**Background**

We are a start-up that will rent robot welding to steel fabricators. Their frames and tanks are too large to bring to a robot cell, so the robot must go to the work. We need a mobile welding platform that a fork lift sets down beside the job: a six-axis arm with a MIG torch, complete with its welding equipment. The first units must be with customers this year. We repair them ourselves, so the arm is our own design.

**Goals**

- Arm reach 1750 mm; payload 20 kg, torch included.
- Joint speeds: base and shoulder 120°/s, elbow 150°/s, wrist 210°/s.
- Repeatability within ±0.2 mm.
- Welds at 400 A continuously with 1.2 mm wire.
- Two full 15 kg spools on board (300 mm diameter, 103 mm wide).
- After an emergency stop every axis rests within 1 s. Without power the arm holds its load.
- A joint's drive comes out with hand tools, without breaking a glued joint.

**Constraints**

- 40 platforms a year.
- Build cost at most €60,000 each; tooling before the first unit at most €30,000.
- Base, with its floor anchors, within 1400 × 1400 mm. Mass at most 450 kg.
- Lifted from front or rear on forks 150 mm wide and 50 mm thick.
- Stands on floors up to 15 mm out of level, and can be bolted down.
- Carries our standard power source on its water cooler: 304 mm wide (322 mm at its rear foot), 850 mm deep over its feet, 735 mm high, 57 kg, worked from the front.
- Tool face to ISO 9409-1-80-6-M8.
- Supplies: 3 × 400 V, 35 A, and 230 V, 16 A.
- Indoor workshops with spatter and grinding dust. Emergency stop to IEC 60204-1.

---

## What 20 kg at 1750 mm asks

The payload alone loads the shoulder with 20 × 9.81 × 1.75 = 343 N m. The arm's own weight brings that to about 650 N m, an estimate to be tested. In daily welding the arm carries only a torch set of about 3.6 kg, which takes off 16.4 × 9.81 × 1.75 = 282 N m and leaves about 370 N m.

Without the arm the platform weighs about 326 kg. With its centre near the middle and the feet 570 mm out, it resists tipping with 326 × 9.81 × 0.57 = 1820 N m. At rest the loaded arm tips with less than its 650 N m, so the platform stands without anchors; these stop it from creeping or being knocked. The sideways push of a hard stop with the arm raised comes on top, and has to be worked out before use without them.

## Stacking arm, welding set and forks

The welding set takes the middle, in a tray between the fork lanes. The arm stands above it on an A-frame. The control box goes left and the spools go right.

| Choice | Alternative | Why it loses |
|---|---|---|
| Arm above the set | Arm beside it | About 300 mm off centre, so reach past the far edge falls from 1140 to 840 mm |
| Set in a low tray | Set on top of the rails | Raises set and arm by 130 mm |
| Four screw feet | Castors | Feet are still needed to stand still, so each corner carries two systems |
| Strain wave gears | Planetary gears | 3 arcmin of backlash is 1.5 mm at 1750 mm |
| Pin brake | Friction brake on the motor | Needs over 6.5 N m at the shoulder, and more length in every joint |
| Sand castings | Die castings | Four dies would spend the tooling budget |

The tray floor lies 42 mm above the ground and the arm's mounting face at 883 mm. The low tray interrupts the front rail, so a 25 mm yoke welded into the tray's mouth carries the bending across. The rear rail crosses in one length.

The fork lanes are 190 mm wide and 112 mm high. The A-frame's bolts end in blind sleeves inside the rails, so nothing hangs into the lanes.

## One joint layout in three sizes

Each joint has a frameless 48 V motor, a 100:1 strain wave gear and a crossed roller bearing. At 100:1, 120°/s needs 2000 rpm and 210°/s needs 3500 rpm.

| Axis | Full load, full reach (estimate) | Rated | Peak | Brake at output |
|---|---|---|---|---|
| Base, shoulder | 650 N m (shoulder) | 484 | 738 | 1000 |
| Elbow | 316 N m | 264 | 433 | 550 |
| Wrists | 66 N m | 64 | 107 | 130 |

The large bearing is 100 × 150 × 20 mm, the medium 80 × 120 × 16 and the small 50 × 80 × 13. With the torch alone, the axes stay under their ratings. The full load lies between rated and peak, so the controller limits its time there.

The brake drops a 5 mm pin between the spokes of a wheel on the motor shaft. The wheel grips the shaft through a slip ring, which spares pin and gear if the pin falls at speed.

The drive is one module that slides into its housing and is held by a ring of screws. An aluminium gear case carries bearing, gear and motor, and leads heat to the housing.

## Links and seams

The upper arm is a 140 mm tube. Where its wall is thinnest, 2.75 mm beside the bonded lap, the shoulder's peak torque gives 738,000 × 70 / 2.79 million = 19 MPa. Tripled at a pin's hole that is 57 MPa, where 6061-T6 bears about 97 in fatigue. Each link is made in three lengths to fit the lathe, then bonded and pinned.

Between links, a two-piece V-clamp draws two rims together. Its screws are reached from outside and the bore stays free for cables. A dowel sets the angle.

## Cables inside, hoses outside

Power, data and two stop lines run through the hollow joints, whose bores are 14, 10 and 8 mm. The power cores are 6 mm² to the elbow, then 1.5 mm² behind a 20 A fuse.

The 36 mm torch hose pack cannot go that way. It hangs from the wire buffer to two straps on the forearm, with about 1.5 m free.

## Pieces for 40 platforms a year

| Pieces | Material | Process and what it asks |
|---|---|---|
| Rails, posts, legs, beam | S235 box section | Sawn, drilled, welded |
| Tray, brackets, shelves, stands | S235 sheet | Laser cut, folded, powder coated |
| Deck, top plate | S235 plate | Laser cut, drilled, tapped |
| Arm plate | 6061-T6 | Laser cut, tapped, reamed for two dowels |
| Joint housings, knee | A356 | Sand cast from four patterns, 280 castings a year; only seats and faces milled |
| Links, base flange, gear cases, motor cans | 6061-T6 | Turned; a gear case's three seats cut in one chucking |
| Seam clamps | 7075-T6 | Turned as a ring, then halved |
| Output flanges, clamp rings | C45 | Turned; the flange's bearing seat ground |
| Rotor shafts | 42CrMo4 | Turned and ground |
| Brake wheels | C45 | Laser cut, hardened, ground |
| Lids, torch adapter | PA12 | Printed from powder, no tools |
| Torch holder | 6061-T6 | Milled from flat bar |

Bought parts include motors, gears, bearings, encoders, brake solenoids, force sensor, control box with pendant, wire feeders, buffer, collision coupling and torch.

## Building and opening it

The base is welded and coated, then takes the welding set from above, and the A-frame bolts on over it. Joints are built on the bench and added from the base outward, with the cores threaded at each seam.

For service the lid comes off first, then the board's plugs, and the bus contacts are released so that their cores can leave the hollow shaft. Once the arm beyond it is slung, so that it cannot fall, opening the seam frees the ring screws, and the module slides out. No bonded joint is broken.

## Check against the brief

| Target | Verdict |
|---|---|
| Reach 1750 mm | Met by the arm: 862 + 728.7 + 159.3 = 1750. Missed with the torch in the furthest poses: they put the rear strap about 1.7 m from the buffer's hose guard in a straight line, and a bend of 170 mm radius out of the guard adds about 0.3 m, where about 1.5 m hangs free. The hose pack and the cable tied to it must be about 0.5 m longer. The course of their loop past the control box, and joint limits that keep the torch off the forearm, have to be worked out, and the loop tried for snags |
| Payload 20 kg | Met by estimate, below peak torque and with the load's centre at the tool face; missed as a continuous load at full reach, which needs larger drives. Question to the buyer: is limited time there enough? |
| Joint speeds | Motors sized for them; to be tested under load. Missed when lowering 20 kg at full reach: stopping the load alone in 0.5 s, which leaves time for the brake wheels' creep, takes 20 × 1.75² × 2.09 / 0.5 = 256 N m, the arm's own mass adds to that, and 738 − 650 leaves 88, so the controller limits the speed there |
| ±0.2 mm | To be tested |
| 400 A continuous | The bought torch neck is rated for it; the power source's duty at 400 A is to be tested |
| Two 15 kg spools | Met: both hubs take spools of 300 × 103 mm; the second wire's liner hangs ready |
| At rest within 1 s | Designed for 0.5 s under motor braking, and 0.9 s with the brake wheels' creep onto their pins; to be tested |
| Holds without power | Met by calculation once a spoke rests on each pin: 1000, 550 and 130 N m against 650, 316 and 66 |
| Drive out with hand tools | Met: only plugs, bus contacts, screws, rubber bands and seam clamps are undone |
| 1400 × 1400 mm | Met: 1220 × 1264 over the anchor tabs, and at most 1310 square with every tab swung outward |
| 450 kg | About 390 kg; to be weighed |
| Forks 150 × 50 mm | Met: lanes 190 × 112 |
| 15 mm out of level | Met: feet raise a corner by 20 mm |
| Bolting down | Met on a level floor, and under a raised corner once the packers below are added: a 14 mm anchor hole at each corner; its tab must be swung outward, clear of the side rail, before drilling |
| Welding set | Met: 324 mm flat between the tray's bends for the 322 mm foot, 1115 mm behind the yoke for 850, 362 mm between the legs for 304, and the top plate 791 mm above the tray's floor for 735. The front legs' brace hangs lower, at about 736 mm, but there the set is only 696 mm high |
| Tool face | Met: six M8 on an 80 mm circle |
| Supplies | Met: the arc takes 400 A × 34 V = 13.6 kW of √3 × 400 × 35 = 24.2 kVA, which leaves enough for losses and cooler; the control box takes at most 15 A of 16 |
| IEC 60204-1 stop | Designed as category 1; to be tested |
| Dust and spatter | Lip seals, O-rings and rubber bands at the joints; to be tested |
| Cost and tooling | Not costed. Served by sand casting, printed lids, laser-cut sheet and one joint layout. Parts and labour must be priced against €60,000, patterns and fixtures against €30,000, before release |
| First units this year | Not shown: needs a schedule with delivery times and the open changes below |

Four weak spots stay open; the first two can hurt someone and must be cured before release:

- The brake pin may land on a spoke and have to wait for the next. The shoulder's motor can turn up to 60° first, which alone lets the wrist sink up to 18 mm at full reach. So the controller drops the pins as soon as the axes stand, and each motor, still holding, lets its wheel creep the way its load pushes until a spoke rests on the pin. At 150°/s that takes at most 60 / 150 = 0.4 s, which ends before the stop lines open at 1 s. This is to be tested. In a mains failure nothing feeds the motors for it, and the stored power it takes has to be worked out.
- The brakes have no hand release. With the torch alone, forcing the shoulder up at full reach takes (1000 + 370) / 1.75 = 783 N at the wrist. Each pin needs a sealed pull that works from outside without power, with a way to hold the freed arm.
- A raised corner lifts its anchor tab off the floor, by up to 20 mm. Steel packers for that gap must be added.
- Joint limits must be set for each job to spare the hose pack. Default limits have to be worked out with the longer pack. Question to the buyer: can the users set the rest?

The model does not have the needed changes yet: it still has the shorter hose pack and cable and the drives rated above, and it lacks the early pin drop with the brake wheels' creep, the stored power for that in a mains failure, the anchor packers, the default joint limits, and the pins' hand release with its way to hold the freed arm.

design.py (build123d, millimetres) builds the pieces and their assembly, and ends with product, the parts list, where each made piece names the folder of its shop programs. Its other words: bodies: what moves as one, the first standing still; joins: how the copies of a body hold; joints: a tree, each at 0 in the pose drawn; holds_by: the pair that keeps a setting, or hand, or load; couples: gears, screws, belts and cables; cables: drawn only; order: each copy with the way it comes from, and how far; show: about six seconds of the product at work; slack: loose by nature, but captive; yearly: how many are made in a year; spec: the ratings, loads, sizes and flows of such a product; turn: leaves its place by turning; drives: what moves each axis; tools: tool points with their payload; unit: two parts of one bought reducer or screw. Part 1 of 5:

FILE: design.py
"""Mobile welding platform: a pallet base with an A-frame, a six-axis arm of 1750 mm reach, and a push-pull MIG set."""

import functools
import math
from dataclasses import dataclass
from typing import NamedTuple

from build123d import *


# ---------------------------------------------------------------- standard sizes
PITCH = {3: 0.5, 4: 0.7, 5: 0.8, 6: 1, 8: 1.25, 10: 1.5, 12: 1.75, 16: 2}
CLEARANCE = {3: 3.4, 4: 4.5, 5: 5.5, 6: 6.6, 8: 9, 10: 11, 12: 13.5, 16: 17.5}
CAP_HEAD = {3: 5.5, 4: 7, 5: 8.5, 6: 10, 8: 13, 10: 16, 12: 18}  # ISO 4762
HEX_KEY = {3: 2.5, 4: 3, 5: 4, 6: 5, 8: 6, 10: 8, 12: 10}
HEXAGON = {8: (13, 5.3), 10: (16, 6.4), 16: (24, 10)}  # ISO 4017: across flats, head
SLIP, GLUE, GRIP, RACE = 0.04, 0.06, 0.02, 0.01  # on the diameter: pilot play, bond gap, press fit, bearing seat k5
SEAM_PLAY, PIN_PLAY, LINK_GLUE = 0.1, 0.02, 0.15  # on the diameter: a spigot in a milled seat, a dowel's free end, the epoxy in a link's lap
CENTRE, CAM_GRIP = 0.01, 0.03  # on the diameter: the play of the pilots that centre the gear, and the press of its wave generator on the shaft
SEAM_FLANK, SEAM_GAP, SEAM_SPLIT = 15, 0.3, 1.5  # a seam's clamp: the angle of its wedge, the air at its sides, and the air between its halves when it is tight
NIP, SHIM = 0.05, 0.3  # what the screws draw shut to clamp a race; each race is measured, and its shim is picked to leave that
SPRING_ROOM, SPRING_SQUEEZE = 1, 0.3  # the wave spring behind the motor's rear bearing
EDGE, EDGE_BREAK = 0.5, 0.25  # lead-in chamfer; what deburring takes off the edges of a large cut piece
PIN_SLOT = 2
FINGER = 20  # a wider hole is open to the hand
STRETCH, RING_SWELL = 0.3, 3  # a rubber ring, inside and outside its seat
SEAL_GRIP = 0.4  # a lip seal or rubber bush, over its seat


class Screws(NamedTuple):
    m: int
    length: int
    count: int


class Ring(NamedTuple):
    bore: float
    d: float
    width: float


class Wave(NamedTuple):
    """A wave spring: the thickness of its strip, its free height, and its force as fitted."""
    t: float
    free: float
    newtons: int


class Bus(NamedTuple):
    """One gauge of the bus: the name of its plug, the diameter of a power core, the plug's size as mated, and its rating."""
    name: str
    core: float
    plug: tuple
    amps: int


HEAVY, LIGHT = Bus("Bus plug", 4, (14, 28, 24), 60), Bus("Wrist bus plug", 2, (8, 22, 17), 20)  # 6 and 1.5 mm2
RIVET_NUT = {8: Ring(9, 11, 12), 10: Ring(11, 13, 15)}  # as set; its thread is one diameter long


# ---------------------------------------------------------------- the three joint sizes
@dataclass(frozen=True)
class Size:
    """One joint size. z runs from the housing's output face toward its lid, x along its side branch. The inside is"""
    name: str
    d: float  # housing
    wall: float
    barrel: float  # output face to the branch's axis
    branch: float  # joint axis to the branch's face
    pilot: float  # the module's seat in the housing
    mouth: float  # length of that seat
    band: float  # width of the seam between two links; they meet in its middle
    collar: float  # the two rims that the seam's clamp draws together
    neck: float  # behind each rim
    spigot: float  # centres one link in the other
    web: float  # carries the neck out to the link's wall
    flange_t: float
    clamp_t: float
    disc_t: float
    floor_t: float
    plate_t: float
    shelf_t: float  # of the gear case, which the circular spline is screwed to
    can_pilot: float  # centres the motor can in the gear case
    race: Ring  # crossed roller bearing
    seal: Ring
    gear: int  # catalogue size of the strain wave gear
    spline: Ring  # circular spline
    spline_circle: float
    cup: Ring  # flexspline
    boss: Ring
    cup_circle: float
    cam_t: float  # wave generator
    stator: Ring
    head: float  # end windings
    bearing: Ring  # motor bearing
    bearing_no: int
    spring: Wave  # preloads the two motor bearings
    shaft_bore: float
    rotor_seal: Ring  # on the wave generator's hub
    bore_seal: Ring  # in the rotor shaft
    circlip: Ring  # DIN 471; its bore is the groove's root
    guide: Ring  # ball bearing between the rotor shaft and the inner shaft
    guide_no: int
    tube: Ring  # inner shaft; width is its wall
    star: float  # star wheel and encoder rings
    ring_screws: Screws
    seam_screws: Screws
    cup_screws: Screws
    spline_screws: Screws
    can_screws: Screws
    seam_dowel: tuple  # diameter and length
    cup_dowel: tuple
    crown: tuple  # outline of the outer corner
    lid_tilt: float
    lid_h: float  # crossing of the axes to the lid's seat
    window: float
    lid_angle: float  # of the lid's two outer screws
    buses: tuple  # in its inner shaft, and in its branch
    plug_r: float  # the axis to the plug of the first
    motor_plug: tuple
    lead: float  # each of the motor's three cores
    bridge: float  # the axis to the motor's plug, which stands between the transistors
    slip_nm: float  # the brake's slip ring: 1.5 times what the arm and its full load give back at full reach, or more, and with the gear's losses still under its momentary limit
    torque: tuple  # rated and peak at the output, N m
    motor_nm: float

    gap = property(lambda s: s.flange_t + s.clamp_t + s.ring_screws.m + 1)  # output face to the next link
    ring_circle = property(lambda s: (s.pilot + s.d - 2) / 2)
    seat = property(lambda s: s.d - 2)  # under the flat ring
    front = property(lambda s: -s.flange_t - s.clamp_t)
    nose = property(lambda s: s.front - s.ring_screws.m)  # the clamp ring is this thick inside its screws
    mate = property(lambda s: -s.band / 2)  # where the two rims of a seam meet
    rim = property(lambda s: s.band / 4)  # their thickness at the neck
    bore = property(lambda s: s.spigot - 10)  # of a spigot
    case_d = property(lambda s: s.pilot - 1)  # the gear case's wall and the motor can's flange
    race_z = property(lambda s: 1.5 - s.flange_t)
    race_end = property(lambda s: s.race_z + s.race.width)
    floor_z = property(lambda s: s.race_end - 1.5 - s.floor_t)
    cup_z = property(lambda s: s.race_end + s.disc_t - 1)
    web_z = property(lambda s: s.cup_z + s.cup.width)
    shelf_end = property(lambda s: s.web_z + s.shelf_t)
    can_z = property(lambda s: s.cam_end + CAM_GAP)
    bearing_z = property(lambda s: s.can_z + s.rotor_seal.width)
    bearing_end = property(lambda s: s.bearing_z + s.bearing.width)
    web_end = property(lambda s: s.bearing_end + BEARING_LIP)
    retainer_circle = property(lambda s: s.bearing.d + 8)
    retainer_d = property(lambda s: s.retainer_circle + 9)
    stator_z = property(lambda s: s.web_end + 1 + s.head)
    case_end = property(lambda s: s.stator_z + s.stator.width + s.head + 3)
    rear_d = property(lambda s: s.stator.d + 14)
    post_circle = property(lambda s: s.stator.d + 7)
    plate_top = property(lambda s: s.case_end + s.plate_t)
    rear_bearing_z = property(lambda s: s.plate_top - 2 - SPRING_ROOM - s.bearing.width)
    star_z = property(lambda s: s.plate_top + STAR_GAP)
    cam_end = property(lambda s: s.web_z - 0.5)
    shaft_start = property(lambda s: s.cam_end - s.cam_t)
    groove_z = property(lambda s: s.shaft_start - s.circlip.width - 0.1)
    shaft_nose = property(lambda s: s.groove_z - 2)
    shaft_end = property(lambda s: s.star_z + STAR_T + MAGNET_T + 0.3)
    journal = property(lambda s: s.bearing.bore - 1)  # both ends of the rotor shaft
    board_z = property(lambda s: s.plate_top + STANDOFF)
    tube_end = property(lambda s: s.board_z + 6)
    hub_d = property(lambda s: s.guide.bore + 6)  # the output encoder's hub
    lead_r = property(lambda s: (s.stator.d + s.stator.bore) / 4 + 0.5)  # the motor's leads leave the winding here


# Outer corner of a housing, in radii from the crossing of its axes: x, z and the fullness of the section there.
DOMED = ((-1, 0, 2), (-0.98, 0.33, 2.05), (-0.91, 0.63, 2.2), (-0.72, 0.9, 2.4), (-0.4, 1.07, 2.6), (-0.04, 1.12, 2.6), (0.3, 1.08, 2.45), (0.6, 1.025, 2.2))
SLANTED = ((-1, 0, 2), (-0.99, 0.32, 2.05), (-0.94, 0.62, 2.2), (-0.77, 0.87, 2.35), (-0.46, 1.01, 2.45), (-0.12, 1.04, 2.4), (0.22, 1.02, 2.2), (0.54, 1.005, 2.06))
ROUND = ((-1, 0, 2), (-0.95, 0.33, 2), (-0.82, 0.6, 2), (-0.6, 0.82, 2), (-0.33, 0.95, 2), (0, 1, 2), (0.3, 1, 2), (0.6, 1, 2))

MOTOR_PLUG, WRIST_MOTOR_PLUG = (24, 6, 16), (24, 6, 9)  # as mated
LARGE = Size(
    name="Large", d=180, wall=6, barrel=133, branch=112, pilot=158, mouth=19, band=16, collar=152, neck=143, spigot=120, web=10,
    flange_t=4, clamp_t=5, disc_t=5, floor_t=9.5, plate_t=6, shelf_t=12, can_pilot=108, race=Ring(100, 150, 20), seal=Ring(116, 132, 5),
    gear=40, spline=Ring(102, 135, 17), spline_circle=120, cup=Ring(100.4, 101.6, 51), boss=Ring(32, 64, 11), cup_circle=50, cam_t=15,
    stator=Ring(74, 115, 50), head=7, bearing=Ring(30, 47, 9), bearing_no=6906, spring=Wave(0.6, 2.5, 57), shaft_bore=21, rotor_seal=Ring(32, 42, 4), bore_seal=Ring(18, 24, 3),
    circlip=Ring(27.6, 35, 1.5), guide=Ring(17, 23, 4), guide_no=6703, tube=Ring(14, 18, 2), star=60,
    ring_screws=Screws(5, 20, 18), seam_screws=Screws(6, 20, 2), cup_screws=Screws(10, 25, 8), spline_screws=Screws(6, 28, 16), can_screws=Screws(5, 16, 8), seam_dowel=(5, 10), cup_dowel=(4, 14),
    crown=DOMED, lid_tilt=14, lid_h=85, window=82, lid_angle=120, buses=(HEAVY, HEAVY), plug_r=36, motor_plug=MOTOR_PLUG, lead=3, bridge=43, slip_nm=10, torque=(484, 738), motor_nm=7.8)
MEDIUM = Size(
    name="Medium", d=150, wall=5, barrel=106.3, branch=100, pilot=131, mouth=16, band=14, collar=125, neck=117, spigot=100, web=8,
    flange_t=3, clamp_t=4, disc_t=4, floor_t=7.5, plate_t=5, shelf_t=9, can_pilot=88, race=Ring(80, 120, 16), seal=Ring(92, 106, 4),
    gear=32, spline=Ring(81.7, 110, 14), spline_circle=100, cup=Ring(80.3, 81.3, 42), boss=Ring(26, 52, 9), cup_circle=40, cam_t=12,
    stator=Ring(53, 85, 26), head=6, bearing=Ring(25, 37, 7), bearing_no=6805, spring=Wave(0.5, 2, 48), shaft_bore=16, rotor_seal=Ring(28, 35, 4), bore_seal=Ring(14, 20, 3),
    circlip=Ring(22.9, 29.5, 1.2), guide=Ring(12, 18, 4), guide_no=6701, tube=Ring(10, 14, 2), star=48,
    ring_screws=Screws(4, 16, 20), seam_screws=Screws(5, 16, 2), cup_screws=Screws(8, 20, 8), spline_screws=Screws(5, 22, 16), can_screws=Screws(4, 14, 8), seam_dowel=(4, 10), cup_dowel=(3, 12),
    crown=DOMED, lid_tilt=14, lid_h=69, window=74, lid_angle=120, buses=(LIGHT, HEAVY), plug_r=28, motor_plug=MOTOR_PLUG, lead=2.6, bridge=36, slip_nm=5.5, torque=(264, 433), motor_nm=3.3)
SMALL = Size(
    name="Small", d=102, wall=4, barrel=84, branch=65.3, pilot=87, mouth=12, band=11, collar=81, neck=75, spigot=60, web=6,
    flange_t=2.5, clamp_t=3.5, disc_t=3, floor_t=6.5, plate_t=4, shelf_t=7.5, can_pilot=54, race=Ring(50, 80, 13), seal=Ring(60, 70, 4),
    gear=20, spline=Ring(51.2, 70, 7.5), spline_circle=62, cup=Ring(50, 50.8, 29), boss=Ring(16, 32, 6), cup_circle=24, cam_t=8,
    stator=Ring(39, 60, 18), head=4, bearing=Ring(20, 32, 7), bearing_no=6804, spring=Wave(0.4, 2, 39), shaft_bore=14, rotor_seal=Ring(22, 28, 3), bore_seal=Ring(12, 16, 3),
    circlip=Ring(18, 23.5, 1.2), guide=Ring(10, 15, 4), guide_no=6700, tube=Ring(8, 12, 2), star=38,
    ring_screws=Screws(3, 12, 14), seam_screws=Screws(4, 12, 2), cup_screws=Screws(5, 16, 8), spline_screws=Screws(3, 14, 16), can_screws=Screws(3, 12, 8), seam_dowel=(3, 8), cup_dowel=(2, 10),
    crown=SLANTED, lid_tilt=48, lid_h=36.6, window=65, lid_angle=100, buses=(LIGHT, LIGHT), plug_r=28, motor_plug=WRIST_MOTOR_PLUG, lead=1.6, bridge=24, slip_nm=1.3, torque=(64, 107), motor_nm=0.9)
# The joints' cap screws are class 12.9, and all go in with threadlocker
RATIO = 100
STANDOFF, BOARD_T = 15, 1.6
LEDGE, LID_PAD, LID_WALL, LID_SCREWS, LID_CORD, LID_PILOT = 5, 9, 3, Screws(3, 8, 4), 1.5, 4
LID_LAND = 0.8  # the rim of a lid, in place of a feather edge
CAM_GAP, BEARING_LIP, RETAINER_NIP, RETAINER_SCREWS = 1, 1.5, 0.15, Screws(3, 10, 4)  # the nip is more than a bearing's width may be short
CAN_FLANGE, CAN_KEY, CUP_PILOT = 6, 7.5, 4  # one of the can's screws is out of step by the key's angle, and so clocks the motor
STAR_T, STAR_GAP, STAR_HUB, STAR_TEETH, MAGNET_T, PIN_D, PIN_STROKE = 5, 1.7, 9, 6, 2.5, 5, 5
SLIP_RING_W, SLIP_RING_T, SHAFT_FLAT, FLAT_RUN_OUT, KEEPERS, HUB_SCREW_Z = 4, 1, 0.6, 0.5, Screws(3, 10, 2), 3.8
BRAKE_PLUG, POLE_PITCH, SIGNAL_CORES = (5, 7, 7), 8.5, 2.2  # the bus's four signal cores, laid up together
SOLENOID_EARS, SOLENOID_PEG, BRAKE_LEAD, BRAKE_NOTCH, LEAD_ANGLE = 10, 6, 1.2, (10.3, 13, 4), -25  # the notch: x, y past the star wheel, width
BUS_LEG_D, BUS_LEG_Y = 3, 7.2  # the power legs of a bus plug
LEDGE_RELIEF = (9, 3.7, 121)  # radius, depth, angle
SINK, SINK_PAD_T, SINK_SCREWS, SINK_PITCH = (36, 20, 14), 1.5, Screws(3, 20, 2), 26  # the soft pad is thicker than its gap, so the board squeezes it on the heat block

# ---------------------------------------------------------------- the arm
SHOULDER_H, UPPER_ARM, FOREARM, WRIST_3 = 236.3, 862, 728.7, 154.3
BASE_YAW, UPPER_RISE, FORE_RISE, WRIST_RISE, FLANGE_LEAN = 1.5, 120.7, 20.9, 2, -11
ARM_Y = 170
BASE_D, BASE_RIM, BASE_CIRCLE, BASE_FOOT, BASE_BOLTS, BASE_DOWEL = 245, 24, 210, 16, Screws(10, 35, 6), 8
BASE_SOCKET, BASE_SOCKET_PITCH, BASE_SPOT, BASE_SOCKET_Y, BASE_SOCKET_Z = 36, 1.5, 48, 100, 32  # the connector's thread and its spot face
BASE_H = SHOULDER_H - LARGE.barrel - LARGE.gap
KNEE = MEDIUM.branch  # both legs of the forearm's knee
UPPER_SPAN = UPPER_ARM - LARGE.branch - MEDIUM.branch
FORE_SPAN = FOREARM - KNEE - SMALL.branch
UPPER_TUBE = Ring(134, 140, 3)
UPPER_FLARE, UPPER_END, FORE_FLARE, FORE_END = 120, 40, 150, 8  # each link in three bonded lengths, to fit the lathe
LAP, UPPER_SEAT, FORE_D, FORE_SEAT, FORE_BORE = 25, 134.5, 122, 112, 96
LAP_PIN, LAP_PIN_ANGLES = (4, 8), (-60, 0, 60)  # they clock each bonded lap and back its epoxy; on the far side
UPPER_RECESS = ((160, LARGE.web, 34), (148, 34, 52), (139, 52, 70), (133, 70, 88))  # diameter, from, to
FORE_RECESS = ((138, MEDIUM.web, 35), (131, 35, 53), (126, 53, 71), (121, 71, 89), (116, 89, 113))
STRAPS, STRAP_W, STRAP_T, HOSE_D, HOSE_TURN = (FORE_FLARE, 452), 16, 2, 36, 30
TOOL_D, TOOL_CIRCLE, TOOL_RECESS, TOOL_DOWEL, TOOL_SCREWS = 100, 80, 50, 8, Screws(8, 20, 6)  # ISO 9409-1-80-6-M8
TOOL_SPAN = WRIST_3 - SMALL.barrel - SMALL.gap
SENSOR, SENSOR_Z, SENSOR_CIRCLE, SENSOR_SCREWS, TOOL_FLANGE_T = Ring(16, 76, 20.5), -21, 36, Screws(5, 12, 6), 18.8
SENSOR_PILOT, SENSOR_DOWEL, SENSOR_DOWEL_CIRCLE = Ring(SENSOR.bore, 25, 3), (5, 8), 60
SKIRT_GAP, SKIRT_SEAL, SKIRT_SEAL_ROOM = 0.5, Ring(88, 91, 1.5), 1.2  # a soft O-ring shuts the gap over the flange

# ---------------------------------------------------------------- the torch; z = 0 at the tool flange
ADAPTER = ((0, 0, 98), (-9, 0, 98), (-20, 1, 95), (-38, 8, 93), (-65, 24, 94), (-88, 40, 96), (-101, 47, 99), (-109, 49, 99))  # z, x, diameter
ADAPTER_HOLLOW = ((0, 0, 43), (-20, 2, 52), (-65, 31, 56), (-109, 49, 54))
ADAPTER_H, ADAPTER_X, ADAPTER_FLOOR = -ADAPTER[-1][0], ADAPTER[-1][1], 9
LIMITER, LIMITER_COLLAR, WELL = Ring(8.6, 11, ADAPTER_FLOOR), Ring(8.6, 14, 1), 15  # knurled and melted into the nylon, off which it takes the screw's load
COUPLING_D, COUPLING_H, COUPLING_CIRCLE, COUPLING_SCREWS = 90, 51, 72, Screws(5, 35, 3)
COUPLING_BALL, COUPLING_PIVOT, COUPLING_TIP, COUPLING_PILOT, COUPLING_PIN = 60, -20, 8, 56, 4
HOLDER_W, HOLDER_T, HOLDER_BLOCK, HOLDER_PITCH = 34, 11, 26, 18
HOLDER_DOWEL, HOLDER_DOWEL_PITCH = (4, 12), 22  # at each seat one stands in a hole, and one in a slot
DRIVE_AT, DRIVE_TILT, DRIVE_SEAT, DRIVE_SEAT_X = (140, 0, -320), 17, 125, -44
NECK_D, NECK_WALL, NECK_START, NECK_STRAIGHT, NECK_R, NECK_BEND, NECK_END = 16, 1, 0, 50, 100, 22, 46
HOSE_START_L, HOSE_END_L = 285, 215
NUT_THREAD, NUT_PITCH, NOZZLE_THREAD, NOZZLE_PITCH, NOZZLE_D, NOZZLE_L = 36, 1.5, 20, 1, 22, 64
CORE_D, CORE_BORE, CORE_HEAD, INSULATOR, INSULATOR_RIM = 12, 5, 15, Ring(12, NECK_D, 10), 18.5  # the live core in the neck
CHANNEL_R, CHANNEL_WIDTH, CHANNEL_ARC, WATER_PORTS, WATER_D, WATER_Y = 4.25, 1.9, 70, ((1, 18), (-1, 24)), 3, 8  # the coolant's way; a port is its side and z
NECK_SEAL, NECK_SEALS, PLUG_D = Ring(17.5, 20.5, 1.5), (15, 21, 27), 20  # an O-ring on each side of each port, squeezed by a fifth
DRIVE_NOSE, DRIVE_SOCKET, NECK_PIN, NECK_PIN_X, TIP_SEAT, TIP_THREAD = 12, 30, 2, 13.5, -42, 8
HEAD_END, HEAD_THREAD = -28, 7  # the tip holder screws into the core's head, M10 x 1

# ---------------------------------------------------------------- the platform
HALF = 570  # middle to the posts' axes
RAIL, RAIL_WALL, RAIL_R, RAIL_TOP = 60, 4, 8, 172
RAIL_Z, RAIL_BOTTOM = RAIL_TOP - RAIL / 2, RAIL_TOP - RAIL
POST, POST_WALL, POST_R, POST_BOTTOM, POST_TOP, CAP_T, SOLE_T = 80, 5, 10, 65, 223, 5, 20
CORNER_T, CORNER_BOLTS = 6, (97, 197)  # heights of the bolts
RAIL_END = HALF - POST / 2 - CORNER_T
EDGE_Y = HALF + RAIL / 2
TRAY, TRAY_T, TRAY_BOTTOM, FRONT_TOP = 171, 4, 38, 106  # half width
LIP_T, LIP_TOP = 25, 92  # behind the front plate
INNER_X, CROSS_FROM, CROSS_TO = TRAY + RAIL / 2, TRAY + RAIL, HALF - RAIL / 2
CROSS_Y, CHANNEL_Y, CHANNEL_W, CHANNEL_H, CHANNEL_HOLES = 200, 386, 190, 40, 60
MOUNT_X = (345, 505)  # holes for rivet nuts in cross members and channels
FORK_X, FORK_BOTTOM, FORK_T = 364, 54, 6
FRONT_T, FRONT_SCREWS = 4, (193, 353)
TAB_T, TAB_W, TAB_STEP, TAB_TOE, TAB_HOLE = 4, 50, 28, 82, 14
FOOT_THREAD, FOOT_D, FOOT_STEM = 16, 40, 105
LEG_X, FRONT_LEG, REAR_LEG = 211, (-540, 44), (550, 113)  # y of the axis at its foot, and its rise
LEG_PLATE_T, LEG_BOLT_X, LEG_TOP, BRACE_H = 8, 278, 833, 72
LEG_FOOT = RAIL_TOP + LEG_PLATE_T
LEG_SLEEVE, LEG_BOLT = (20, RAIL), Screws(10, 35, 4)  # the bolts end inside the rails, over the forks' lanes
TOOTHED_T = 1  # a toothed washer under their bolts bonds base, A-frame, deck and arm through the coat
TOP_T, DECK_T, ARM_PLATE_T, DECK_HALF = 10, 20, 20, 250
DECK_Z = LEG_TOP + TOP_T
DECK_TOP = DECK_Z + DECK_T
MOUNT_Z = DECK_TOP + ARM_PLATE_T
DECK_BOLTS = [(x, y) for x in (-160, 160) for y in (115, 290)]
ARM_PLATE, ARM_PLATE_BOLTS = 280, [(x, y) for x in (-118, 118) for y in (-118, 118)]
BRACKET_T, BRACKET_HALF, BRACKET_TOP, BRACKET_BOLTS = 6, 148, 995, [(-90, 5), (90, 5)]
BUFFER_AT, BUFFER_R, BUFFER_CORE, BUFFER_T, BUFFER_SCREWS = (-42, -240, 1046), 212, 143, 90, [(-70, 930), (-70, 975), (60, 930), (60, 975)]
SOURCE_HALF, SOURCE_Z = 150, 268
SOURCE_BOLTS, SOURCE_FOOT_T = [(x, y) for x in (-100, 100) for y in (-540, 256)], 4
BOX_X, BOX_W, BOX_HALF, BOX_Z, BOX_H, DOOR_T, BOX_FEET = -318, 254, 230, 248, 312, 22, 175
SHELF_X, SHELF_Y, SHELF_TOP, SHELF_T = (311, 546), (-479, 240), 220, 6
BEAM, BEAM_X, BEAM_Y, BEAM_BOLTS, UPRIGHT_X = (50, 100, 4), (256, 535), 70, (278, 308), 348
UPPER_SHELF_X, UPPER_SHELF_Y, UPRIGHT_FOOT_T = (345, 495), (-305, 135), 8
UPPER_SHELF_TOP = DECK_Z + 26
UPRIGHT_BOLTS = [(UPRIGHT_X + x, BEAM_Y + 55) for x in (-18, 22)]
COVER_D, COVER_T, STAND_T, STAND_W, HUB_CIRCLE = 345, 165, 8, 120, 60
SPOOL = Ring(52, 300, 103)


class Reel(NamedTuple):
    """A spool on its stand, with the feeder behind it."""
    x: float
    y: float
    z: float
    tilt: float
    floor: float  # the shelf it stands on
    feeder: tuple  # x and y of the feeder's middle
    reach: float  # from there to its right wall, behind the spool


LOWER_REEL = Reel(478, -330, 420, 22, SHELF_TOP, (385, -62), 161)
UPPER_REEL = Reel(461, -245, 1046, 17, UPPER_SHELF_TOP, (462, 35), 64)
FEEDER_L, FEEDER_BOLTS = 180, [(-45, -70), (10, -70), (-15, 72)]
PAY_OFF, LINER_D = 130, 6  # the wire leaves this far under the spool's axis, in its middle plane, and runs straight into the feeder


# ================================================================ shared features
X, Y, Z = Vector(1, 0, 0), Vector(0, 1, 0), Vector(0, 0, 1)
ON_FLOOR = (Align.CENTER, Align.CENTER, Align.MIN)
sin, cos, tan = (lambda a, f=f: f(math.radians(a)) for f in (math.sin, math.cos, math.tan))


def polar(d, count, z=0, start=0):
    """Points on a bolt circle."""
    return [Vector(d / 2 * cos(a), d / 2 * sin(a), z) for a in (start + k * 360 / count for k in range(count))]


def rod(d, z0, z1, x=0, y=0):
    return Solid.make_cylinder(d / 2, z1 - z0, Plane((x, y, z0)))


def pin(d, a, b):
    return Solid.make_cylinder(d / 2, (Vector(b) - Vector(a)).length, Plane(a, z_dir=Vector(b) - Vector(a)))


def block(x0, x1, y0, y1, z0, z1, r=0, along=None):
    """A box by its faces, rounded on all edges or on those along an axis."""
    box = Solid.make_box(x1 - x0, y1 - y0, z1 - z0, Plane((x0, y0, z0)))
    return box.fillet(r, box.edges().filter_by(along) if along else box.edges()) if r else box


def corners(outer, inner):
    """The closed outline of a turned piece as (radius, z, arc). Rows are (diameter, z, chamfer, arc), with z rising;
    arc is the radius of the line that leads to the row, positive if it is hollow."""
    rows = [(*row, 0, 0)[:4] for row in (*outer, *reversed(inner or [(0, outer[0][1]), (0, outer[-1][1])]))]
    points, out = [Vector(d / 2, z) for d, z, _, _ in rows], []
    for k, (here, (_, _, edge, arc)) in enumerate(zip(points, rows)):
        ways = [(points[(k + step) % len(rows)] - here).normalized() for step in (-1, 1)]
        out += [(*tuple(here + way * edge)[:2], 0) for way in ways] if edge else [(here.X, here.Y, arc)]
    return out


def half_section(outer, inner=None):
    rows, edges = corners(outer, inner), []
    for (r0, z0, _), (r1, z1, arc) in zip(rows[-1:] + rows, rows):
        a, b = Vector(r0, 0, z0), Vector(r1, 0, z1)
        if arc:
            sag = math.copysign(abs(arc) - math.sqrt(arc**2 - (b - a).length ** 2 / 4), arc)
            edges.append(Edge.make_three_point_arc(a, (a + b) / 2 + (b - a).normalized().cross(Y) * sag, b))
        else:
            edges.append(Edge.make_line(a, b))
    return Face(Wire(edges))


def sleeve(bore, d, z0, z1, edge=0):
    return [(d, z0, edge), (d, z1, edge)], [(bore, z0, edge), (bore, z1, edge)]


class Bore(NamedTuple):
    """A drilled hole, with its thread, countersink or reamed size."""
    at: Vector
    along: Vector
    d: float
    depth: float
    tap: int = 0
    tap_depth: float = 0
    sink: float = 0
    ream: float = 0


def tapped(places, along, m, depth, through=False):
    extra = 2 * PITCH[m] * through
    return [Bore(Vector(at), along, round(m - PITCH[m] + 0.01, 1), depth + (extra + 0.5 if through else 3 * PITCH[m]), m, depth + extra) for at in places]


def plain(places, along, d, thickness):
    return [Bore(Vector(at), along, d, thickness + 0.5) for at in places]


def reamed(places, along, d, depth):
    return [Bore(Vector(at), along, d - 0.2, depth, ream=d) for at in places]


def drill(holes):
    """Takes the holes out of the part that is being built; blind ones end in the drill's point."""
    tools = []
    for h in holes:
        d = h.ream or h.d
        mouth = h.tap or d
        rows = [(h.sink, -0.5), (h.sink, 0), (mouth, (h.sink - mouth) / 2)] if h.sink else [(mouth, -0.5)]
        rows += [(h.tap, h.tap_depth), (d, h.tap_depth)] if h.tap else []
        outline = [(0, 0, -0.5), *((w / 2, 0, z) for w, z in rows), (d / 2, 0, h.depth), (0, 0, h.depth + 0.3 * d)]
        tools.append(Plane(h.at, z_dir=h.along) * Solid.revolve(Face(Wire.make_polygon(outline)), 360, Axis.Z))
    add(tools, mode=Mode.SUBTRACT)


def turned(outline, holes=(), cuts=()):
    with BuildPart() as piece:
        revolve(half_section(*outline), Axis.Z)
        if cuts:
            add(cuts, mode=Mode.SUBTRACT)
        if holes:
            drill(holes)
    return piece.part


def revolved(outer, inner=None):
    return Solid.revolve(half_section(outer, inner), 360, Axis.Z)


class Fold(NamedTuple):
    """Bent sheet: its middle line in x and z, thickness, inside radius, and the leg that stays flat."""
    line: tuple
    t: float
    r: float
    base: int


def folded_section(fold):
    points = [Vector(*p) for p in fold.line]
    normals = [Z.cross((b - a).normalized()) for a, b in zip(points, points[1:])]
    mitres = [(a + b) / (1 + a.dot(b)) * fold.t / 2 for a, b in zip(normals[:1] + normals, normals + normals[-1:])]
    with BuildSketch(Plane.XZ) as section:
        Polygon(*(p - m for p, m in zip(points, mitres)), *reversed([p + m for p, m in zip(points, mitres)]), align=None)
        for p, m, a, b in zip(points[1:], mitres[1:], normals, normals[1:]):
            inward = math.copysign(1, a.cross(b).Z)
            for corner, radius in ((p + m * inward, fold.r), (p - m * inward, fold.r + fold.t)):
                fillet(section.vertices().sort_by_distance(corner)[0], radius)
    return section.sketch


def box_section(w, h, wall, r, plane):
    with BuildSketch(plane) as section:
        RectangleRounded(w, h, r)
        RectangleRounded(w - 2 * wall, h - 2 * wall, r - wall, mode=Mode.SUBTRACT)
    return section.sketch


def outline(points, plane=Plane.XY, r=0):
    """A polygon on a plane, with rounded corners."""
    face = Face(Wire.make_polygon([Vector(*p) for p in points]))
    face = face if face.normal_at().Z > 0 else Face(Wire.make_polygon([Vector(*p) for p in reversed(points)]))
    return plane * (face.fillet_2d(r, face.vertices()) if r else face)


def mirrored(half):
    """The right half of an outline, and the left one after it."""
    return [*half, *((-x, y) for x, y in reversed(half))]


# ================================================================ screws and other standard parts
@functools.cache
def make_cap_screw(m, length):
    with BuildPart() as screw:
        revolve(half_section([(m, -length, 0.1 * m), (m, 0), (CAP_HEAD[m], 0), (CAP_HEAD[m], m, 0.09 * m)]), Axis.Z)
        with BuildSketch(Plane.XY.offset(m)):
            RegularPolygon(HEX_KEY[m] / 2, 6, major_radius=False)
        extrude(amount=-0.55 * m, mode=Mode.SUBTRACT)
    return screw.part


@functools.cache
def make_countersunk_screw(m, length):
    with BuildPart() as screw:
        revolve(half_section([(m, -length, 0.1 * m), (m, -0.62 * m), (2.24 * m, 0)]), Axis.Z)
        with BuildSketch():
            RegularPolygon(0.31 * m, 6, major_radius=False)
        extrude(amount=-0.44 * m, mode=Mode.SUBTRACT)
    return screw.part


@functools.cache
def make_button_screw(m, length):
    with BuildPart() as screw:
        revolve(half_section([(m, -length, 0.6), (m, 0), (1.75 * m, 0), (1.75 * m, 0.08 * m), (0.72 * m, 0.55 * m, 0, -m)]), Axis.Z)
        with BuildSketch(Plane.XY.offset(0.55 * m)):
            RegularPolygon(0.31 * m, 6, major_radius=False)
        extrude(amount=-0.33 * m, mode=Mode.SUBTRACT)
    return screw.part


@functools.cache
def make_set_screw(m, length):
    """ISO 4026; z = 0 at its top."""
    with BuildPart() as screw:
        revolve(half_section([(m, -length, 0.12 * m), (m, 0)]), Axis.Z)
        with BuildSketch():
            RegularPolygon(m / 4, 6, major_radius=False)
        extrude(amount=-0.39 * m, mode=Mode.SUBTRACT)
    return screw.part


@functools.cache
def make_bolt(m, length):
    with BuildPart() as bolt:
        with BuildSketch():
            RegularPolygon(HEXAGON[m][0] / 2, 6, major_radius=False)
        extrude(amount=HEXAGON[m][1])
        revolve(half_section([(m, -length, 0.6), (m, 0)]), Axis.Z)
    return bolt.part


@functools.cache
def make_nut(m, height):
    with BuildPart() as nut:
        with BuildSketch():
            RegularPolygon(HEXAGON[m][0] / 2, 6, major_radius=False)
            Circle(m / 2, mode=Mode.SUBTRACT)
        extrude(amount=height)
    return nut.part


def make_toothed_washer(m):
    """DIN 6798 A, pressed flat; its teeth cut through the coat."""
    with BuildPart() as washer:
        with BuildSketch():
            Circle(0.88 * m)
            Circle(m / 2 + 0.25, mode=Mode.SUBTRACT)
            with PolarLocations(0.88 * m, 12):
                Rectangle(0.3 * m, 0.6, mode=Mode.SUBTRACT)
        extrude(amount=TOOTHED_T)
    return washer.part


def make_rivet_nut(m):
    """z = 0 at the face of the wall. Its small head and the bulge that it folds behind the wall are left out"""
    bore, d, length = RIVET_NUT[m]
    return turned(([(d + GRIP, -length, EDGE), (d + GRIP, 0)], [(m, -length), (m, m - length), (bore, m - length), (bore, 0)]))


def make_dowel(d, length):
    return turned(([(d, 0, 0.1 * d), (d, length, 0.1 * d)],))


def pin_slot(width, depth, at, along, way):
    """The seat of a second pin: it is long toward the first fit, and so sets the angle only."""
    with BuildPart() as slot:
        with BuildSketch(Plane(at, x_dir=along, z_dir=way)):
            SlotCenterToCenter(PIN_SLOT, width)
        extrude(amount=depth)
    return slot.part


def make_o_ring(bore, cord):
    with BuildPart() as ring:
        Torus((bore + cord) / 2, cord / 2)
    return ring.part


def make_insert():
    return turned(sleeve(5, 6, -8, 0))


def make_standoff():
    with BuildPart() as post:
        with BuildSketch():
            RegularPolygon(2.75, 6, major_radius=False)
        extrude(amount=STANDOFF)
        add(rod(3, -12, 0))
        add(rod(3, STANDOFF - 7, STANDOFF), mode=Mode.SUBTRACT)
    return post.part


# ================================================================ cast housings and their lids
MOUTH = Plane((0, 0, 0), x_dir=X, z_dir=-Z)  # the output face
RUN_OUT = 5  # the seat of the drive case is milled this far past its ring


def elbow_section(inner, outer, widest, half, fullness):
    """Half a section of a pipe elbow, from its inner corner over the side to its outer corner."""
    points = []
    for k in range(17):
        c, s = cos(k * 180 / 16), sin(k * 180 / 16)
        n = 2 if c > 0 else fullness
        r = (abs(c) ** n + abs(s) ** n) ** (-1 / n)
        points.append(widest + ((inner if c > 0 else outer) - widest) * (abs(c) * r) + Y * (half * s * r))
    way = Y * (half * math.pi / 16)
    return Edge.make_spline(points, [way, -way], parameters=list(range(17)), scale=False)


@functools.cache
def elbow(radius, barrel, branch, crown, wall=0, start=0):
    """A smooth elbow from z = start up the barrel and round to x = branch, lofted through sections that fan about its inner corner."""
    r, pivot, crossing = radius - wall, Vector(branch, 0, barrel - branch), Vector(0, 0, barrel)
    rows = [(-1, -branch / r, 2), (-1, -0.7, 2), (-1, -0.35, 2), *crown, (0.85, 1.002, 2), (branch / r, 1, 2)]
    back = Edge.make_spline([Vector(*row) for row in rows], [(0, 1, 0), (1, 0, 0)])
    sections = []
    for x, z, fullness in (back @ (k / 24) for k in range(25)):
        outer = crossing + Vector(x, 0, z) * r
        way = (outer - pivot).normalized()
        widest = pivot + way * branch / (way.X**8 + way.Z**8) ** (1 / 8)  # on the two axes, blended at their crossing
        sections.append(elbow_section(pivot + way * (branch - r), outer, widest, r, fullness))
    foot = Pos(0, 0, start - pivot.Z) * sections[0]
    side = [Shell.make_loft([Wire([e]) for e in sections]).face(), *([Face.extrude(sections[0], (0, 0, start - pivot.Z))] if start < pivot.Z else [])]
    ends = [Face(Wire([e, e.mirror(Plane.XZ)])) for e in (foot, sections[-1])]
    return Solid(Shell([*side, *(face.mirror(Plane.XZ) for face in side), *ends]))


def skin(s, wall=0, start=0):
    return elbow(s.d / 2, s.barrel, s.branch - s.band, s.crown, wall, start)


def lid_plane(s):
    up = Vector(-sin(s.lid_tilt), 0, cos(s.lid_tilt))
    return Plane(Z * s.barrel + up * s.lid_h, x_dir=(up.Z, 0, -up.X), z_dir=up)


def above(plane, z=0):
    return plane * block(-300, 300, -300, 300, z, z + 200)


def branch_plane(s, barrel=None):
    """The outer edge of the side branch's seam; z points out of its socket."""
    return Plane((s.branch, 0, barrel or s.barrel), x_dir=Z, z_dir=X)


def flank(s, d):
    """The height of the wedge behind a spigot's rim, at that diameter."""
    return s.mate + s.rim - (d - s.neck) / 2 * tan(SEAM_FLANK)


def seam_dowel_at(s, z):
    return Vector(0, (s.spigot + s.seam_dowel[0]) / 2 + 2, z)


def dowel_slot(s):
    """The middle of its round end, its width and its depth. It is open to the socket's bore, so the dowel clocks the seam and leaves the centring to the spigot."""
    return seam_dowel_at(s, s.mate) + Y * 0.5, s.seam_dowel[0] + SLIP, s.rim + 0.5


def socket_cuts(s):
    """The groove behind a socket's rim, and the dowel's slot."""
    end, width, depth = dowel_slot(s)
    slot = rod(width, s.mate - depth, s.mate, 0, end.Y) + block(-width / 2, width / 2, s.spigot / 2 - 1, end.Y, s.mate - depth, s.mate)
    return [revolved(*sleeve(s.neck, s.collar + 2, -s.band, s.mate - s.rim)), slot]


def socket_collar(s, plane):
    return plane * revolved([(s.collar, -s.band), (s.collar, s.mate)]).cut(*socket_cuts(s))


def socket_bore(s, plane):
    return plane * revolved([(s.spigot, -s.band - s.web - 2), (s.spigot, s.mate - EDGE), (s.spigot + 2 * EDGE, s.mate)])


def spigot_tip(s):
    return s.mate - s.rim - 1


def spigot_holes(s, z=0):
    """The dowel's seat; z is the seam's outer edge."""
    return reamed([seam_dowel_at(s, z + s.mate)], Z, s.seam_dowel[0] - GRIP, s.band / 2 + 0.5)


def seam_clamp_outline(s):
    return sleeve(s.neck + 1, s.seat, SEAM_GAP - s.band, -SEAM_GAP, 0.3)


def seam_screw_at(s):
    """Under its head; it runs along y, across the split."""
    m, length, _ = s.seam_screws
    return Vector((s.seat - CAP_HEAD[m]) / 2 - 1.2, length - 2 * m, s.mate)


def seam_counterbore(s):
    """Its diameter, and where a flat opens it to the rim."""
    d = CAP_HEAD[s.seam_screws.m] + 0.5
    return d, seam_screw_at(s).X + d / 3


def seam_clamp_holes(s):
    m, (x, lug, z) = s.seam_screws.m, seam_screw_at(s)
    return plain([(x, SEAM_SPLIT / 2, z)], Y, CLEARANCE[m], lug) + tapped([(-x, SEAM_SPLIT / 2, z)], Y, m, 2 * m + 0.5)


def make_seam_clamp(s):
    """Half a V-clamp: two like halves go round a seam, under its flat ring. Their screws draw the greased wedge over the spigot's rim, which so presses
    on the socket's with about 80, 55 or 27 kN, four times what the peak moment takes to lift it. It is"""
    bore, root, head, (sink, flat) = s.neck + 1, s.collar + 1, seam_screw_at(s), seam_counterbore(s)
    with BuildPart() as clamp:
        revolve(half_section(*seam_clamp_outline(s)), Axis.Z)
        revolve(half_section([(root, s.mate - s.rim), (root, flank(s, root))], [(bore, s.mate - s.rim), (bore, flank(s, bore))]), Axis.Z, mode=Mode.SUBTRACT)
        split(bisect_by=Plane((0, SEAM_SPLIT / 2, 0), z_dir=Y), keep=Keep.TOP)
        add([pin(sink, head, head + Y * s.d / 2), block(flat, s.d, head.Y, s.d, -s.band, 0)], mode=Mode.SUBTRACT)
        drill(seam_clamp_holes(s))
    return clamp.part


def lid_screw_places(s, z=0):
    return [polar(s.window + 8, 1, z, angle)[0] for angle in (-s.lid_angle, -40, 40, s.lid_angle)]


def keeper_places(s, z):
    """Between the ring's screws, and not opposite each other."""
    return [polar(s.ring_circle, 1, z, angle)[0] for angle in (180 / s.ring_screws.count, 180 - 180 / s.ring_screws.count)]


def housing_face_holes(s):
    m, length, count = s.ring_screws
    return tapped(polar(s.ring_circle, count), Z, m, length + s.front + 2 * PITCH[m])


def housing_keeper_holes(s):
    """The tips of the keeper screws stand in these, and so clock the module."""
    return plain(keeper_places(s, 0), Z, CLEARANCE[KEEPERS.m], KEEPERS.length + s.front)


def housing_lid_holes(s):
    plane = lid_plane(s)
    return tapped([plane.from_local_coords(p) for p in lid_screw_places(s)], -plane.z_dir, LID_SCREWS.m, LEDGE + 0.8)


def taper(s, plane, depth, beyond=2):
    """Ends the cored hollow at that depth under a face, on a slope that leads the wall into the ring."""
    inside = s.d - 2 * s.wall
    return plane * revolved([(inside + 2 * beyond, -depth - 6), (inside + 2 * beyond, 0)], [(inside + 2, -depth - 6), (inside - 10, -depth), (0, -depth), (0, 0)])


@functools.cache
def housing_room(s):
    """The cored hollow: it leaves a ring at the output face, a web at the branch."""
    pads = [lid_plane(s) * (Plane((0, 0, 0), x_dir=p, z_dir=Z) * block(s.window / 2 - 2.5, s.d, -4.5, 4.5, -LID_PAD, 1)) for p in lid_screw_places(s)]
    web = taper(s, branch_plane(s), s.band + s.web, 12) - rod(s.d - 2 * s.wall - 1, 0, s.barrel)  # it stays out of the module's way
    return skin(s, s.wall, 1).cut(above(lid_plane(s), -LEDGE), *pads, taper(s, MOUTH, s.mouth), web)


def make_housing(s):
    with BuildPart() as housing:
        add(skin(s))
        add(above(lid_plane(s)), mode=Mode.SUBTRACT)
        add(socket_collar(s, branch_plane(s)))
        add(housing_room(s), mode=Mode.SUBTRACT)
        revolve(half_section([(s.pilot + 2 * EDGE, 0), (s.pilot, EDGE), (s.pilot, s.mouth + RUN_OUT)]), Axis.Z, mode=Mode.SUBTRACT)
        add(socket_bore(s, branch_plane(s)), mode=Mode.SUBTRACT)
        add(lid_plane(s) * Solid.revolve(half_section([(s.window, -LID_PAD - 1), (s.window, -EDGE), (s.window + 2 * EDGE, 0)]), 360, Axis.Z), mode=Mode.SUBTRACT)
        drill(housing_face_holes(s) + housing_keeper_holes(s) + housing_lid_holes(s))
    return housing.part


def lid_groove(s):
    """The root of the O-ring's groove, which squeezes it by a fifth."""
    return s.window - 1.6 * LID_CORD


def make_lid(s):
    """The cap of the housing's own surface, on a narrow land, with four sunk screws. Its O-ring lies round the pilot, and so doesn't lift it."""
    plane, seat, middle = lid_plane(s), LID_SCREWS.length - LEDGE, -LID_PILOT / 2
    with BuildPart() as lid:
        add(Pos(plane.z_dir * LID_LAND) * (skin(s) & above(plane)))
        extrude(lid.faces().filter_by(plane)[0], LID_LAND)
        add(plane * rod(s.window - 0.5, -LID_PILOT, 1))
        add((skin(s, LID_WALL) & plane * rod(s.window - 5, -LID_PILOT - 1, 60)), mode=Mode.SUBTRACT)
        add(plane * (rod(s.window + 1, middle - 1, middle + 1) - rod(lid_groove(s), middle - 1, middle + 1)), mode=Mode.SUBTRACT)
        for p in lid_screw_places(s):
            add([plane * rod(CLEARANCE[3], -1, seat, p.X, p.Y), plane * rod(6.4, seat, 40, p.X, p.Y)], mode=Mode.SUBTRACT)
    return lid.part


def make_lid_seal(s):
    return make_o_ring(s.window - 3, LID_CORD)


KNEE_BRANCH = branch_plane(MEDIUM, KNEE)


def knee_skin(wall=0):
    s = MEDIUM
    return elbow(s.d / 2, KNEE, KNEE - s.band, ROUND, wall, s.band)


def knee_room():
    s = MEDIUM
    return knee_skin(s.wall).cut(*(taper(s, plane, s.band + s.web, 12) for plane in (MOUTH, KNEE_BRANCH)))


def make_knee():
    """Joins the elbow's output to the forearm: a socket at each end."""
    s = MEDIUM
    with BuildPart() as knee:
        add(knee_skin())
        add([socket_collar(s, MOUTH), socket_collar(s, KNEE_BRANCH)])
        add(knee_room(), mode=Mode.SUBTRACT)
        add([socket_bore(s, MOUTH), socket_bore(s, KNEE_BRANCH)], mode=Mode.SUBTRACT)
    return knee.part


def flat_ring_size(s, turning):
    return Ring(s.seat - STRETCH, s.seat + RING_SWELL, s.band - 0.3 + (s.ring_screws.m + 0.8) * turning)


def make_flat_ring(s, turning):
    """Rubber band over a seam's clamp; on a turning seam it also covers the gap. Two shoulders hold it, and it has
    the size at which it sits, where the real one is 3% smaller and is stretched"""
    bore, d, width = flat_ring_size(s, turning)
    return turned(sleeve(bore, d, 0, width))


# ================================================================ the joint module: pieces that are made
def drive_case_outline(s):
    pilot, chamber, seat, shoulder = s.pilot - SEAM_PLAY, s.spline.d + 2, s.spline.d + CENTRE, s.mouth + 1
    outer = [(s.d, -s.flange_t, 0.3), (s.d, 0), (pilot, 0), (pilot, shoulder), (s.case_d, shoulder + 2), (s.case_d, s.shelf_end, EDGE)]
    inner = [(s.race.d, -s.flange_t, EDGE), (s.race.d, s.race_end), (chamber, s.race_end), (chamber, s.web_z - 7), (seat, s.web_z - 5),
             (seat, s.web_z), (s.can_pilot, s.web_z), (s.can_pilot, s.shelf_end, 1)]
    return outer, inner


def can_screw_places(s, z):
    m, _, count = s.can_screws
    return [polar(s.case_d - 2 * m, 1, z, (k + 0.5) * 360 / count + CAN_KEY * (k == 0))[0] for k in range(count)]


def drive_case_holes(s):
    m, length, _ = s.can_screws
    return (plain(polar(s.ring_circle, s.ring_screws.count, -s.flange_t), Z, CLEARANCE[s.ring_screws.m], s.flange_t)
            + tapped(keeper_places(s, -s.flange_t), Z, KEEPERS.m, s.flange_t, through=True)
            + tapped(polar(s.spline_circle, s.spline_screws.count, s.shelf_end), -Z, s.spline_screws.m, s.shelf_t, through=True)
            + tapped(can_screw_places(s, s.shelf_end), -Z, m, length - CAN_FLANGE + 2 * PITCH[m]))


def make_drive_case(s):
    """Carries the output bearing, the circular spline and the motor can, on three H6 seats of one chucking. Its thick aluminium wall leads the heat of motor
    and board to the housing, with thermal paste on the can's flange and on its own pilot."""
    with BuildPart() as case:
        revolve(half_section(*drive_case_outline(s)), Axis.Z)
        drill(drive_case_holes(s))
    return case.part

def motor_can_outline(s):
    pilot, step, pocket = s.can_pilot - CENTRE, s.shelf_end + CAN_FLANGE, s.stator.d - 4
    recess, floor, lip = s.retainer_d + SLIP, s.bearing_z + RETAINER_NIP, s.bearing.d - 5
    outer = [(pilot, s.can_z, EDGE), (pilot, s.shelf_end), (s.case_d, s.shelf_end, 0.3), (s.case_d, step, 0.3), (s.rear_d, step), (s.rear_d, s.case_end, EDGE)]
    inner = [(recess, s.can_z, 0.3), (recess, floor), (s.bearing.d, floor, 0.3), (s.bearing.d, s.bearing_end), (lip, s.bearing_end), (lip, s.web_end),
             (pocket, s.web_end), (pocket, s.stator_z), (s.stator.d + GLUE, s.stator_z), (s.stator.d + GLUE, s.case_end, EDGE)]
    return outer, inner


def retainer_screw_places(s, z):
    return polar(s.retainer_circle, RETAINER_SCREWS.count, z, 45)


def motor_can_holes(s):
    floor = s.bearing_z + RETAINER_NIP
    return (plain(can_screw_places(s, s.shelf_end), Z, CLEARANCE[s.can_screws.m], CAN_FLANGE)
            + tapped(retainer_screw_places(s, floor), Z, RETAINER_SCREWS.m, s.web_end - floor, through=True)
            + tapped(polar(s.post_circle, 4, s.case_end, 45), -Z, 3, 13 - s.plate_t))


def make_motor_can(s):
    """Carries the stator and the motor's front bearing, which takes the gear's thrust both ways: against the lip here, and against the retainer."""
    with BuildPart() as can:
        revolve(half_section(*motor_can_outline(s)), Axis.Z)
        drill(motor_can_holes(s))
    return can.part


def bearing_retainer_outline(s):
    return [(s.retainer_d, s.can_z, 0.3), (s.retainer_d, s.bearing_z, 0.3)], [(s.rotor_seal.d, s.can_z, 0.3), (s.rotor_seal.d, s.bearing_z)]


def bearing_retainer_holes(s):
    return [Bore(p, Z, CLEARANCE[RETAINER_SCREWS.m], s.rotor_seal.width + 0.5, sink=7) for p in retainer_screw_places(s, s.can_z)]


def make_bearing_retainer(s):
    """Clamps the front bearing's outer ring, and holds the seal that keeps the gear's grease from the motor. It is bedded in sealant."""
    return turned(bearing_retainer_outline(s), bearing_retainer_holes(s))


def clamp_ring_outline(s):
    lip, back, face = s.nose + s.seal.width, -s.flange_t - NIP, s.race_z - SHIM
    return ([(s.pilot, s.nose, EDGE), (s.pilot, s.front), (s.d, s.front, 0.3), (s.d, back), (s.race.d - SEAM_PLAY, back), (s.race.d - SEAM_PLAY, face, 0.3)],
            [(s.seal.d, s.nose, EDGE), (s.seal.d, lip), (s.seal.d - 3, lip), (s.seal.d - 3, face)])


def clamp_ring_holes(s):
    return plain(polar(s.ring_circle, s.ring_screws.count, s.front), Z, CLEARANCE[s.ring_screws.m], s.clamp_t) + plain(keeper_places(s, s.front), Z, CLEARANCE[KEEPERS.m], s.clamp_t)


def make_clamp_ring(s):
    """Clamps the split outer race, over which it is half that race's width thick, and holds the lip seal."""
    with BuildPart() as ring:
        revolve(half_section(*clamp_ring_outline(s)), Axis.Z)
        drill(clamp_ring_holes(s))
    return ring.part


def output_flange_outline(s, stock=0):
    """stock: what the lathe leaves on the diameter of the seats that are ground."""
    tip, face, end, top = spigot_tip(s) - s.gap, s.mate - s.gap, s.race_end - 1.5, s.cup_z + CUP_PILOT
    web, recess, hub, press = face + 1, s.race.bore - 10, s.boss.bore - CENTRE + stock, s.tube.d - 2 * GRIP
    outer = [(s.spigot - SEAM_PLAY, tip, EDGE), (s.spigot - SEAM_PLAY, face), (s.collar, face), (s.collar, flank(s, s.collar) - s.gap), (s.neck, flank(s, s.neck) - s.gap), (s.neck, -s.gap, 0.3),
             (s.seal.bore + stock, -s.gap), (s.seal.bore + stock, s.race_z, EDGE), (s.race.bore + RACE + stock, s.race_z), (s.race.bore + RACE + stock, end, EDGE), (hub, end), (hub, top, 0.3)]
    inner = [(s.bore, tip, 0.3), (s.bore, web), (recess, web, EDGE), (recess, s.floor_z), (s.tube.bore, s.floor_z, EDGE), (s.tube.bore, s.floor_z + 1.5),
             (press, s.floor_z + 1.5), (press, end), (s.tube.d + 0.5, end + 1), (s.tube.d + 0.5, top)]
    return outer, inner


def cup_dowel_at(s, z):
    """It lines up the holes of flange, clamp disc and flexspline."""
    return polar((s.cup_circle + s.boss.d) / 2, 1, z, 180 / s.cup_screws.count)


def output_flange_holes(s):
    d, length = s.cup_dowel
    return (plain(polar(s.cup_circle, s.cup_screws.count, s.floor_z), Z, CLEARANCE[s.cup_screws.m], s.floor_t) + spigot_holes(s, -s.gap)
            + reamed(cup_dowel_at(s, s.race_end - 1.5), -Z, d - GRIP, length - s.disc_t - 3))


def make_output_flange(s):
    """Sits in the inner race, and centres the flexspline on a hub that is ground with that seat. Its rim is clamped to the next link."""
    with BuildPart() as flange:
        revolve(half_section(*output_flange_outline(s)), Axis.Z)
        drill(output_flange_holes(s))
    return flange.part


def clamp_disc_outline(s):
    start, face, end = s.race_end - 1.5 + NIP, s.race_end + SHIM, s.race_end + s.disc_t
    return ([(s.race.bore - SLIP, start, 0.3), (s.race.bore - SLIP, face), (s.seal.bore, face), (s.seal.bore, end, EDGE)],
            [(s.boss.bore + 0.5, start, 0.3), (s.boss.bore + 0.5, s.cup_z), (s.boss.d + 0.5, s.cup_z), (s.boss.d + 0.5, end, 0.3)])


def clamp_disc_holes(s):
    return (plain(polar(s.cup_circle, s.cup_screws.count, s.race_end - 1.5), Z, CLEARANCE[s.cup_screws.m], s.disc_t + 0.5)
            + plain(cup_dowel_at(s, s.race_end - 1.5), Z, s.cup_dowel[0] + 0.1, s.disc_t + 0.5))


def make_clamp_disc(s):
    """Clamps the inner race, under the flexspline's boss."""
    with BuildPart() as disc:
        revolve(half_section(*clamp_disc_outline(s)), Axis.Z)
        drill(clamp_disc_holes(s))
    return disc.part


def rotor_shaft_outline(s, stock=0):
    b, seat, cam = s.bearing.bore, s.bearing.bore + RACE + stock, s.journal + CAM_GRIP + stock
    outer = [(s.journal - SLIP, s.shaft_nose, 0.3), (s.journal - SLIP, s.groove_z), (cam, s.shaft_start), (cam, s.bearing_z), (seat, s.bearing_z + EDGE), (seat, s.bearing_end),
             (b + 3, s.bearing_end), (b + 3, s.stator_z - 2), (b + 9, s.stator_z - 2, 0.3), (b + 9, s.stator_z, 0.3), (b + 3 - GLUE, s.stator_z), (b + 3 - GLUE, s.rear_bearing_z, 0.3), (seat, s.rear_bearing_z),
             (seat, s.star_z, 0.2), (s.journal, s.star_z), (s.journal, s.shaft_end, 0.3)]
    seal_end, guide_z, guide = s.shaft_nose + s.bore_seal.width, s.shaft_end - s.guide.width, s.guide.d - RACE
    return outer, [(s.bore_seal.d, s.shaft_nose, 0.3), (s.bore_seal.d, seal_end), (s.shaft_bore, seal_end), (s.shaft_bore, guide_z), (guide, guide_z), (guide, s.shaft_end, 0.3)]


def flat_cut(s, run_out=0):
    """What the flat takes off the wave generator's seat."""
    return block(s.journal / 2 - SHAFT_FLAT, s.journal, -s.journal, s.journal, s.shaft_nose, s.cam_end + run_out)


def make_rotor_shaft(s):
    """Hollow; from the front: circlip, wave generator, bearing, rotor, bearing, star wheel and encoder ring. The wave generator is pressed on until its hub
    holds the bearing against the shoulder. That press carries torque and thrust without play, and flat and circlip back it."""
    with BuildPart() as shaft:
        revolve(half_section(*rotor_shaft_outline(s)), Axis.Z)
        revolve(half_section(*sleeve(s.circlip.bore, s.journal + 1, s.groove_z, s.shaft_start)), Axis.Z, mode=Mode.SUBTRACT)
        add(flat_cut(s, FLAT_RUN_OUT), mode=Mode.SUBTRACT)
    return shaft.part


def inner_shaft_outline(s):
    start, shoulder, end = s.floor_z + 1.5, s.shaft_end - s.guide.width - 1, s.guide.bore - RACE
    return [(s.tube.d, start, 0.3), (s.tube.d, shoulder - 2), (end, shoulder), (end, s.tube_end, 0.3)], [(s.tube.bore, start, 0.2), (s.tube.bore, s.tube_end)]


def make_inner_shaft(s):
    """Guards the cable, and brings the output angle back to the rear; its end slides in the guide bearing."""
    return turned(inner_shaft_outline(s))


def rear_plate_outline(s):
    boss, pilot, seat, lip = s.bearing.d + 6, s.stator.d + GLUE - SLIP, s.bearing.d + GRIP, s.plate_top - 2
    outer = [(boss, s.rear_bearing_z, EDGE), (boss, s.case_end - 2), (pilot, s.case_end - 2, EDGE), (pilot, s.case_end), (s.rear_d, s.case_end), (s.rear_d, s.plate_top, EDGE)]
    return outer, [(seat, s.rear_bearing_z, EDGE), (seat, lip), (s.bearing.d - 5, lip), (s.bearing.d - 5, s.plate_top)]


def solenoid_screw_places(s, z):
    return [Vector(x, s.star / 2 + 5, z) for x in (-SOLENOID_EARS, SOLENOID_EARS)]


def sink_screw_places(y, z):
    return [Vector(side * SINK_PITCH / 2, y, z) for side in (-1, 1)]


def rear_plate_holes(s):
    threads = solenoid_screw_places(s, s.plate_top) + (sink_screw_places(-s.bridge, s.plate_top) if s is not SMALL else [])
    return (plain(polar(s.post_circle, 4, s.plate_top, 45), -Z, CLEARANCE[3], s.plate_t) + tapped(threads, -Z, 3, s.plate_t + 2, through=True)
            + reamed([(0, s.star / 2 + 5, s.plate_top)], -Z, SOLENOID_PEG + PIN_PLAY, s.plate_t + 2.5))


def lead_slot(s):
    """The middle of its round end, and its width. It is open to the rim, so that the motor's plug needn't pass a hole."""
    return polar(2 * (s.lead_r - s.lead), 1, start=LEAD_ANGLE)[0], 5 if s is SMALL else 6


def lead_slot_face(s):
    start, width = lead_slot(s)
    return SlotCenterPoint(start * 2, start * 3, width, mode=Mode.PRIVATE)


def make_rear_plate(s):
    """Holds the rear bearing, the brake's solenoid and the heat block."""
    with BuildPart() as plate:
        revolve(half_section(*rear_plate_outline(s)), Axis.Z)
        with BuildSketch(Plane.XY.offset(s.case_end - 2)):
            add(lead_slot_face(s))
        extrude(amount=s.plate_t + 2, mode=Mode.SUBTRACT)
        drill(rear_plate_holes(s))
    return plate.part


SINK_HOLES = [Bore(p, -Z, CLEARANCE[3], SINK[2] + 0.5, sink=7) for p in sink_screw_places(0, SINK[2])]


def make_heat_block():
    """Takes the heat of the large and medium boards' transistors down to the rear plate; it goes on through motor can and drive case to the housing."""
    with BuildPart() as sink:
        Box(*SINK, align=ON_FLOOR)
        drill(SINK_HOLES)
    return sink.part


def make_star_wheel(s):
    """The brake's pin drops between two of its spokes; it grips the shaft through the slip ring in its counterbore. It is hardened, and light, as the pin must stop it unsprung."""
    spoke = (s.star - s.journal) / 2 - 2
    with BuildPart() as wheel:
        with BuildSketch():
            Circle((s.journal + STAR_HUB) / 2)
            with PolarLocations((s.star - spoke) / 2 - 0.1, STAR_TEETH):
                RectangleRounded(spoke, STAR_T, 1)
            Circle((s.journal + SEAM_PLAY) / 2, mode=Mode.SUBTRACT)
        extrude(amount=STAR_T)
        add(rod(s.journal + 2 * SLIP_RING_T, STAR_T - SLIP_RING_W, STAR_T), mode=Mode.SUBTRACT)
    return wheel.part


def plug_spots(s):
    """On the board: the bus from the inner shaft, the bus to the branch, the motor and the brake; under it the encoder head."""
    x, y, _ = BRAKE_NOTCH
    return (-s.plug_r, 0), (s.rear_d / 2 - (10 if s.buses[1] is HEAVY else 6), 0), (0, -s.bridge), (x, s.star / 2 + y - 7), (s.star / 2 + 3.8, 0)
